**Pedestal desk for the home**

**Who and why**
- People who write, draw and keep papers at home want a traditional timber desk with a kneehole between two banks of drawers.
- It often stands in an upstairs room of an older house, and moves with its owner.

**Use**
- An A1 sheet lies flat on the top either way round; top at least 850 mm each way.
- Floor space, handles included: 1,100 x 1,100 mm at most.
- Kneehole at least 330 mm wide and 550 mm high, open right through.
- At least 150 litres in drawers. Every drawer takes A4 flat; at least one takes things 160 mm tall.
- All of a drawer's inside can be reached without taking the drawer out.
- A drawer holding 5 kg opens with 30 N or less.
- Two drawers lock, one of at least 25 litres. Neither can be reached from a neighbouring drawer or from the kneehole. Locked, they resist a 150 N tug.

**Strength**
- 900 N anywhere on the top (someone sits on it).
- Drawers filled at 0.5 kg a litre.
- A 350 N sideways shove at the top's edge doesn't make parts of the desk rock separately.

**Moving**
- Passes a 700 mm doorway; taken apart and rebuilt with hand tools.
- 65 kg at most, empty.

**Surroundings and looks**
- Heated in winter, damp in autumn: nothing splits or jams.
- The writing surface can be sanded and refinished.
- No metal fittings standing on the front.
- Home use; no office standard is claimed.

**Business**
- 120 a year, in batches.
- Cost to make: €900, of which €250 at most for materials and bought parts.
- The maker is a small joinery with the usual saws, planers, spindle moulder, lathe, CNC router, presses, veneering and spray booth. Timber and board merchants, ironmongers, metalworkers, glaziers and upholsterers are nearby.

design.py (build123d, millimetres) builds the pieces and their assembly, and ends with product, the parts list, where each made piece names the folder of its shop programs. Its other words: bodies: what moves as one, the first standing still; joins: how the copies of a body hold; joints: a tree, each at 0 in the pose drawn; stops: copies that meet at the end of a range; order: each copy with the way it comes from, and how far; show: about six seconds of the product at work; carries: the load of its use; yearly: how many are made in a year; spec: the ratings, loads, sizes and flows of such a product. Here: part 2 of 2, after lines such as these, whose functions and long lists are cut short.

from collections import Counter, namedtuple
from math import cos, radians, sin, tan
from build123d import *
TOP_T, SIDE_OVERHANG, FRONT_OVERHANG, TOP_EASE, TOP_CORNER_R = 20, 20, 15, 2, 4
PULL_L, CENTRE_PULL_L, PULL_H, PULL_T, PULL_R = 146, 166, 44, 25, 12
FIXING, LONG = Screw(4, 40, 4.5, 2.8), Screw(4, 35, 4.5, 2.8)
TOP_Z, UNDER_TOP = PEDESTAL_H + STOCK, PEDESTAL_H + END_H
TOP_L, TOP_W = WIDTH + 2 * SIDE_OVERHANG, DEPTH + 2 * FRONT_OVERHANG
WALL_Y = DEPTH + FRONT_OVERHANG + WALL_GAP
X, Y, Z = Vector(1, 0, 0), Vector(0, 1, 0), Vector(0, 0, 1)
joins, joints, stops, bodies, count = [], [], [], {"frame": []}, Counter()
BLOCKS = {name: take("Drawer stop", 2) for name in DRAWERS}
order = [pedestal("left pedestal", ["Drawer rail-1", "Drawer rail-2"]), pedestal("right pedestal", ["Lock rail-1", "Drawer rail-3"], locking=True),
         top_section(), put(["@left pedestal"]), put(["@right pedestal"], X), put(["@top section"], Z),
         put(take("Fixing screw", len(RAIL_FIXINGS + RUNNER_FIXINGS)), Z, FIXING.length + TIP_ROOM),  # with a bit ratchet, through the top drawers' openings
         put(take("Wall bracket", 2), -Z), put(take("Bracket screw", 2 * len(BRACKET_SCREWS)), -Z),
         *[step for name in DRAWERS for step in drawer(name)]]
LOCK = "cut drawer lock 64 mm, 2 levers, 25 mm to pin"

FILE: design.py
BOUGHT = {
    "Dowel": {"bought": "beech dowel 10 x 30", "material": "beech", "finish": "beech"},
    "Divider screw": {"bought": "WOOD 4x35"},
    "Fixing screw": {"bought": "WOOD 4x40"},
    "Stop screw": {"bought": "WOOD 3x20"},
    "Pull screw": {"bought": "WOOD 4x35"},
    "Bottom screw": {"bought": "WOOD 3x20"},
    "Bracket screw": {"bought": "WOOD 3x20"},
    "Wall bracket": {"bought": "steel wall bracket 75 x 40 mm, bent from 40 x 3 mm, zinc-plated", "material": "steel", "finish": "zinc steel", "grams": 104},
    "Lock screw": {"bought": "WOOD 3x12"},
    "Top screw": {"bought": "washer-head wood screw 4 x 35", "material": "steel", "finish": "zinc steel", "grams": 4,
                  "threads": [{"male": True, "d": LONG.d, "pitch": -1.8, "from": [0, 0, 0], "to": [0, 0, -LONG.length]}]},
    "Lock case": {"bought": LOCK, "material": "steel", "finish": "blackened steel", "grams": 60},
    "Lock bolt": {"bought": LOCK, "material": "brass", "finish": "brass", "grams": 8},
    "Key": {"bought": "pipe key for the drawer locks", "material": "steel", "finish": "steel", "grams": 9},
}
MADE = [name for name in (*count, "Drawer rail", "Lock rail", "Left end", "Right end") if name not in BOUGHT]
WOODS = [  # how a piece's name ends, its material and its finish; all plywood is poplar, about 0.48 kg a litre
    (("side panel", "back panel"), "plywood", "#9a5832 plywood"),
    (("bottom panel", "drawer bottom", "dust board"), "plywood", "plywood"),
    (("pull",), "oak", "#b66f2e oak"),
    (("stop",), "beech", "beech"),
    (("runner", "kicker", "plinth rail", "side", "drawer back"), "pine", "pine"),
    (("",), "pine", "#d08634 pine"),
]


def staggered(side, out):
    """One side's four drawers, each drawn further than the one above."""
    return {f"{size} {side} drawer": out * 130 * k for k, size in enumerate(("top", "upper", "middle", "deep"), 1)}


def made_piece(name):
    material, finish = next(wood for endings, *wood in WOODS if name.lower().endswith(endings))
    return {"folder": name.lower().replace(" ", "_"), "material": material, "finish": finish}


product = {
    "name": "Pine twin-pedestal desk",
    "yearly": 120,
    "pieces": {name: made_piece(name) for name in MADE} | BOUGHT,
    "bodies": bodies,
    "joins": joins,
    "joints": joints,
    "stops": stops,
    "order": order,
    "carries": [{"on": ["Top-1"], "newtons": 1000}, {"on": ["Centre drawer bottom-1"], "newtons": 100},
                {"on": ["Drawer bottom-8"], "newtons": 140}],  # drawers are rated 0.5 kg a litre; the widest and the deepest stand for all
    "show": [{"move": {"centre drawer": 600}, "seconds": 1.5},
             {"move": {"centre drawer": 0} | staggered("left", 1), "seconds": 1.6},
             {"move": staggered("left", 0) | staggered("right", 1), "seconds": 1.6},
             {"move": staggered("right", 0), "seconds": 1.3}],
    "spec": {"size": [TOP_L, WALL_Y + PULL_T, UNDER_TOP + TOP_T],
             "loads": [{"on": cup, "newtons": 200, "way": list(-Y)} for cup in ("Centre pull-1", "Pull-8")]},  # a hard tug at the two locked drawers
}
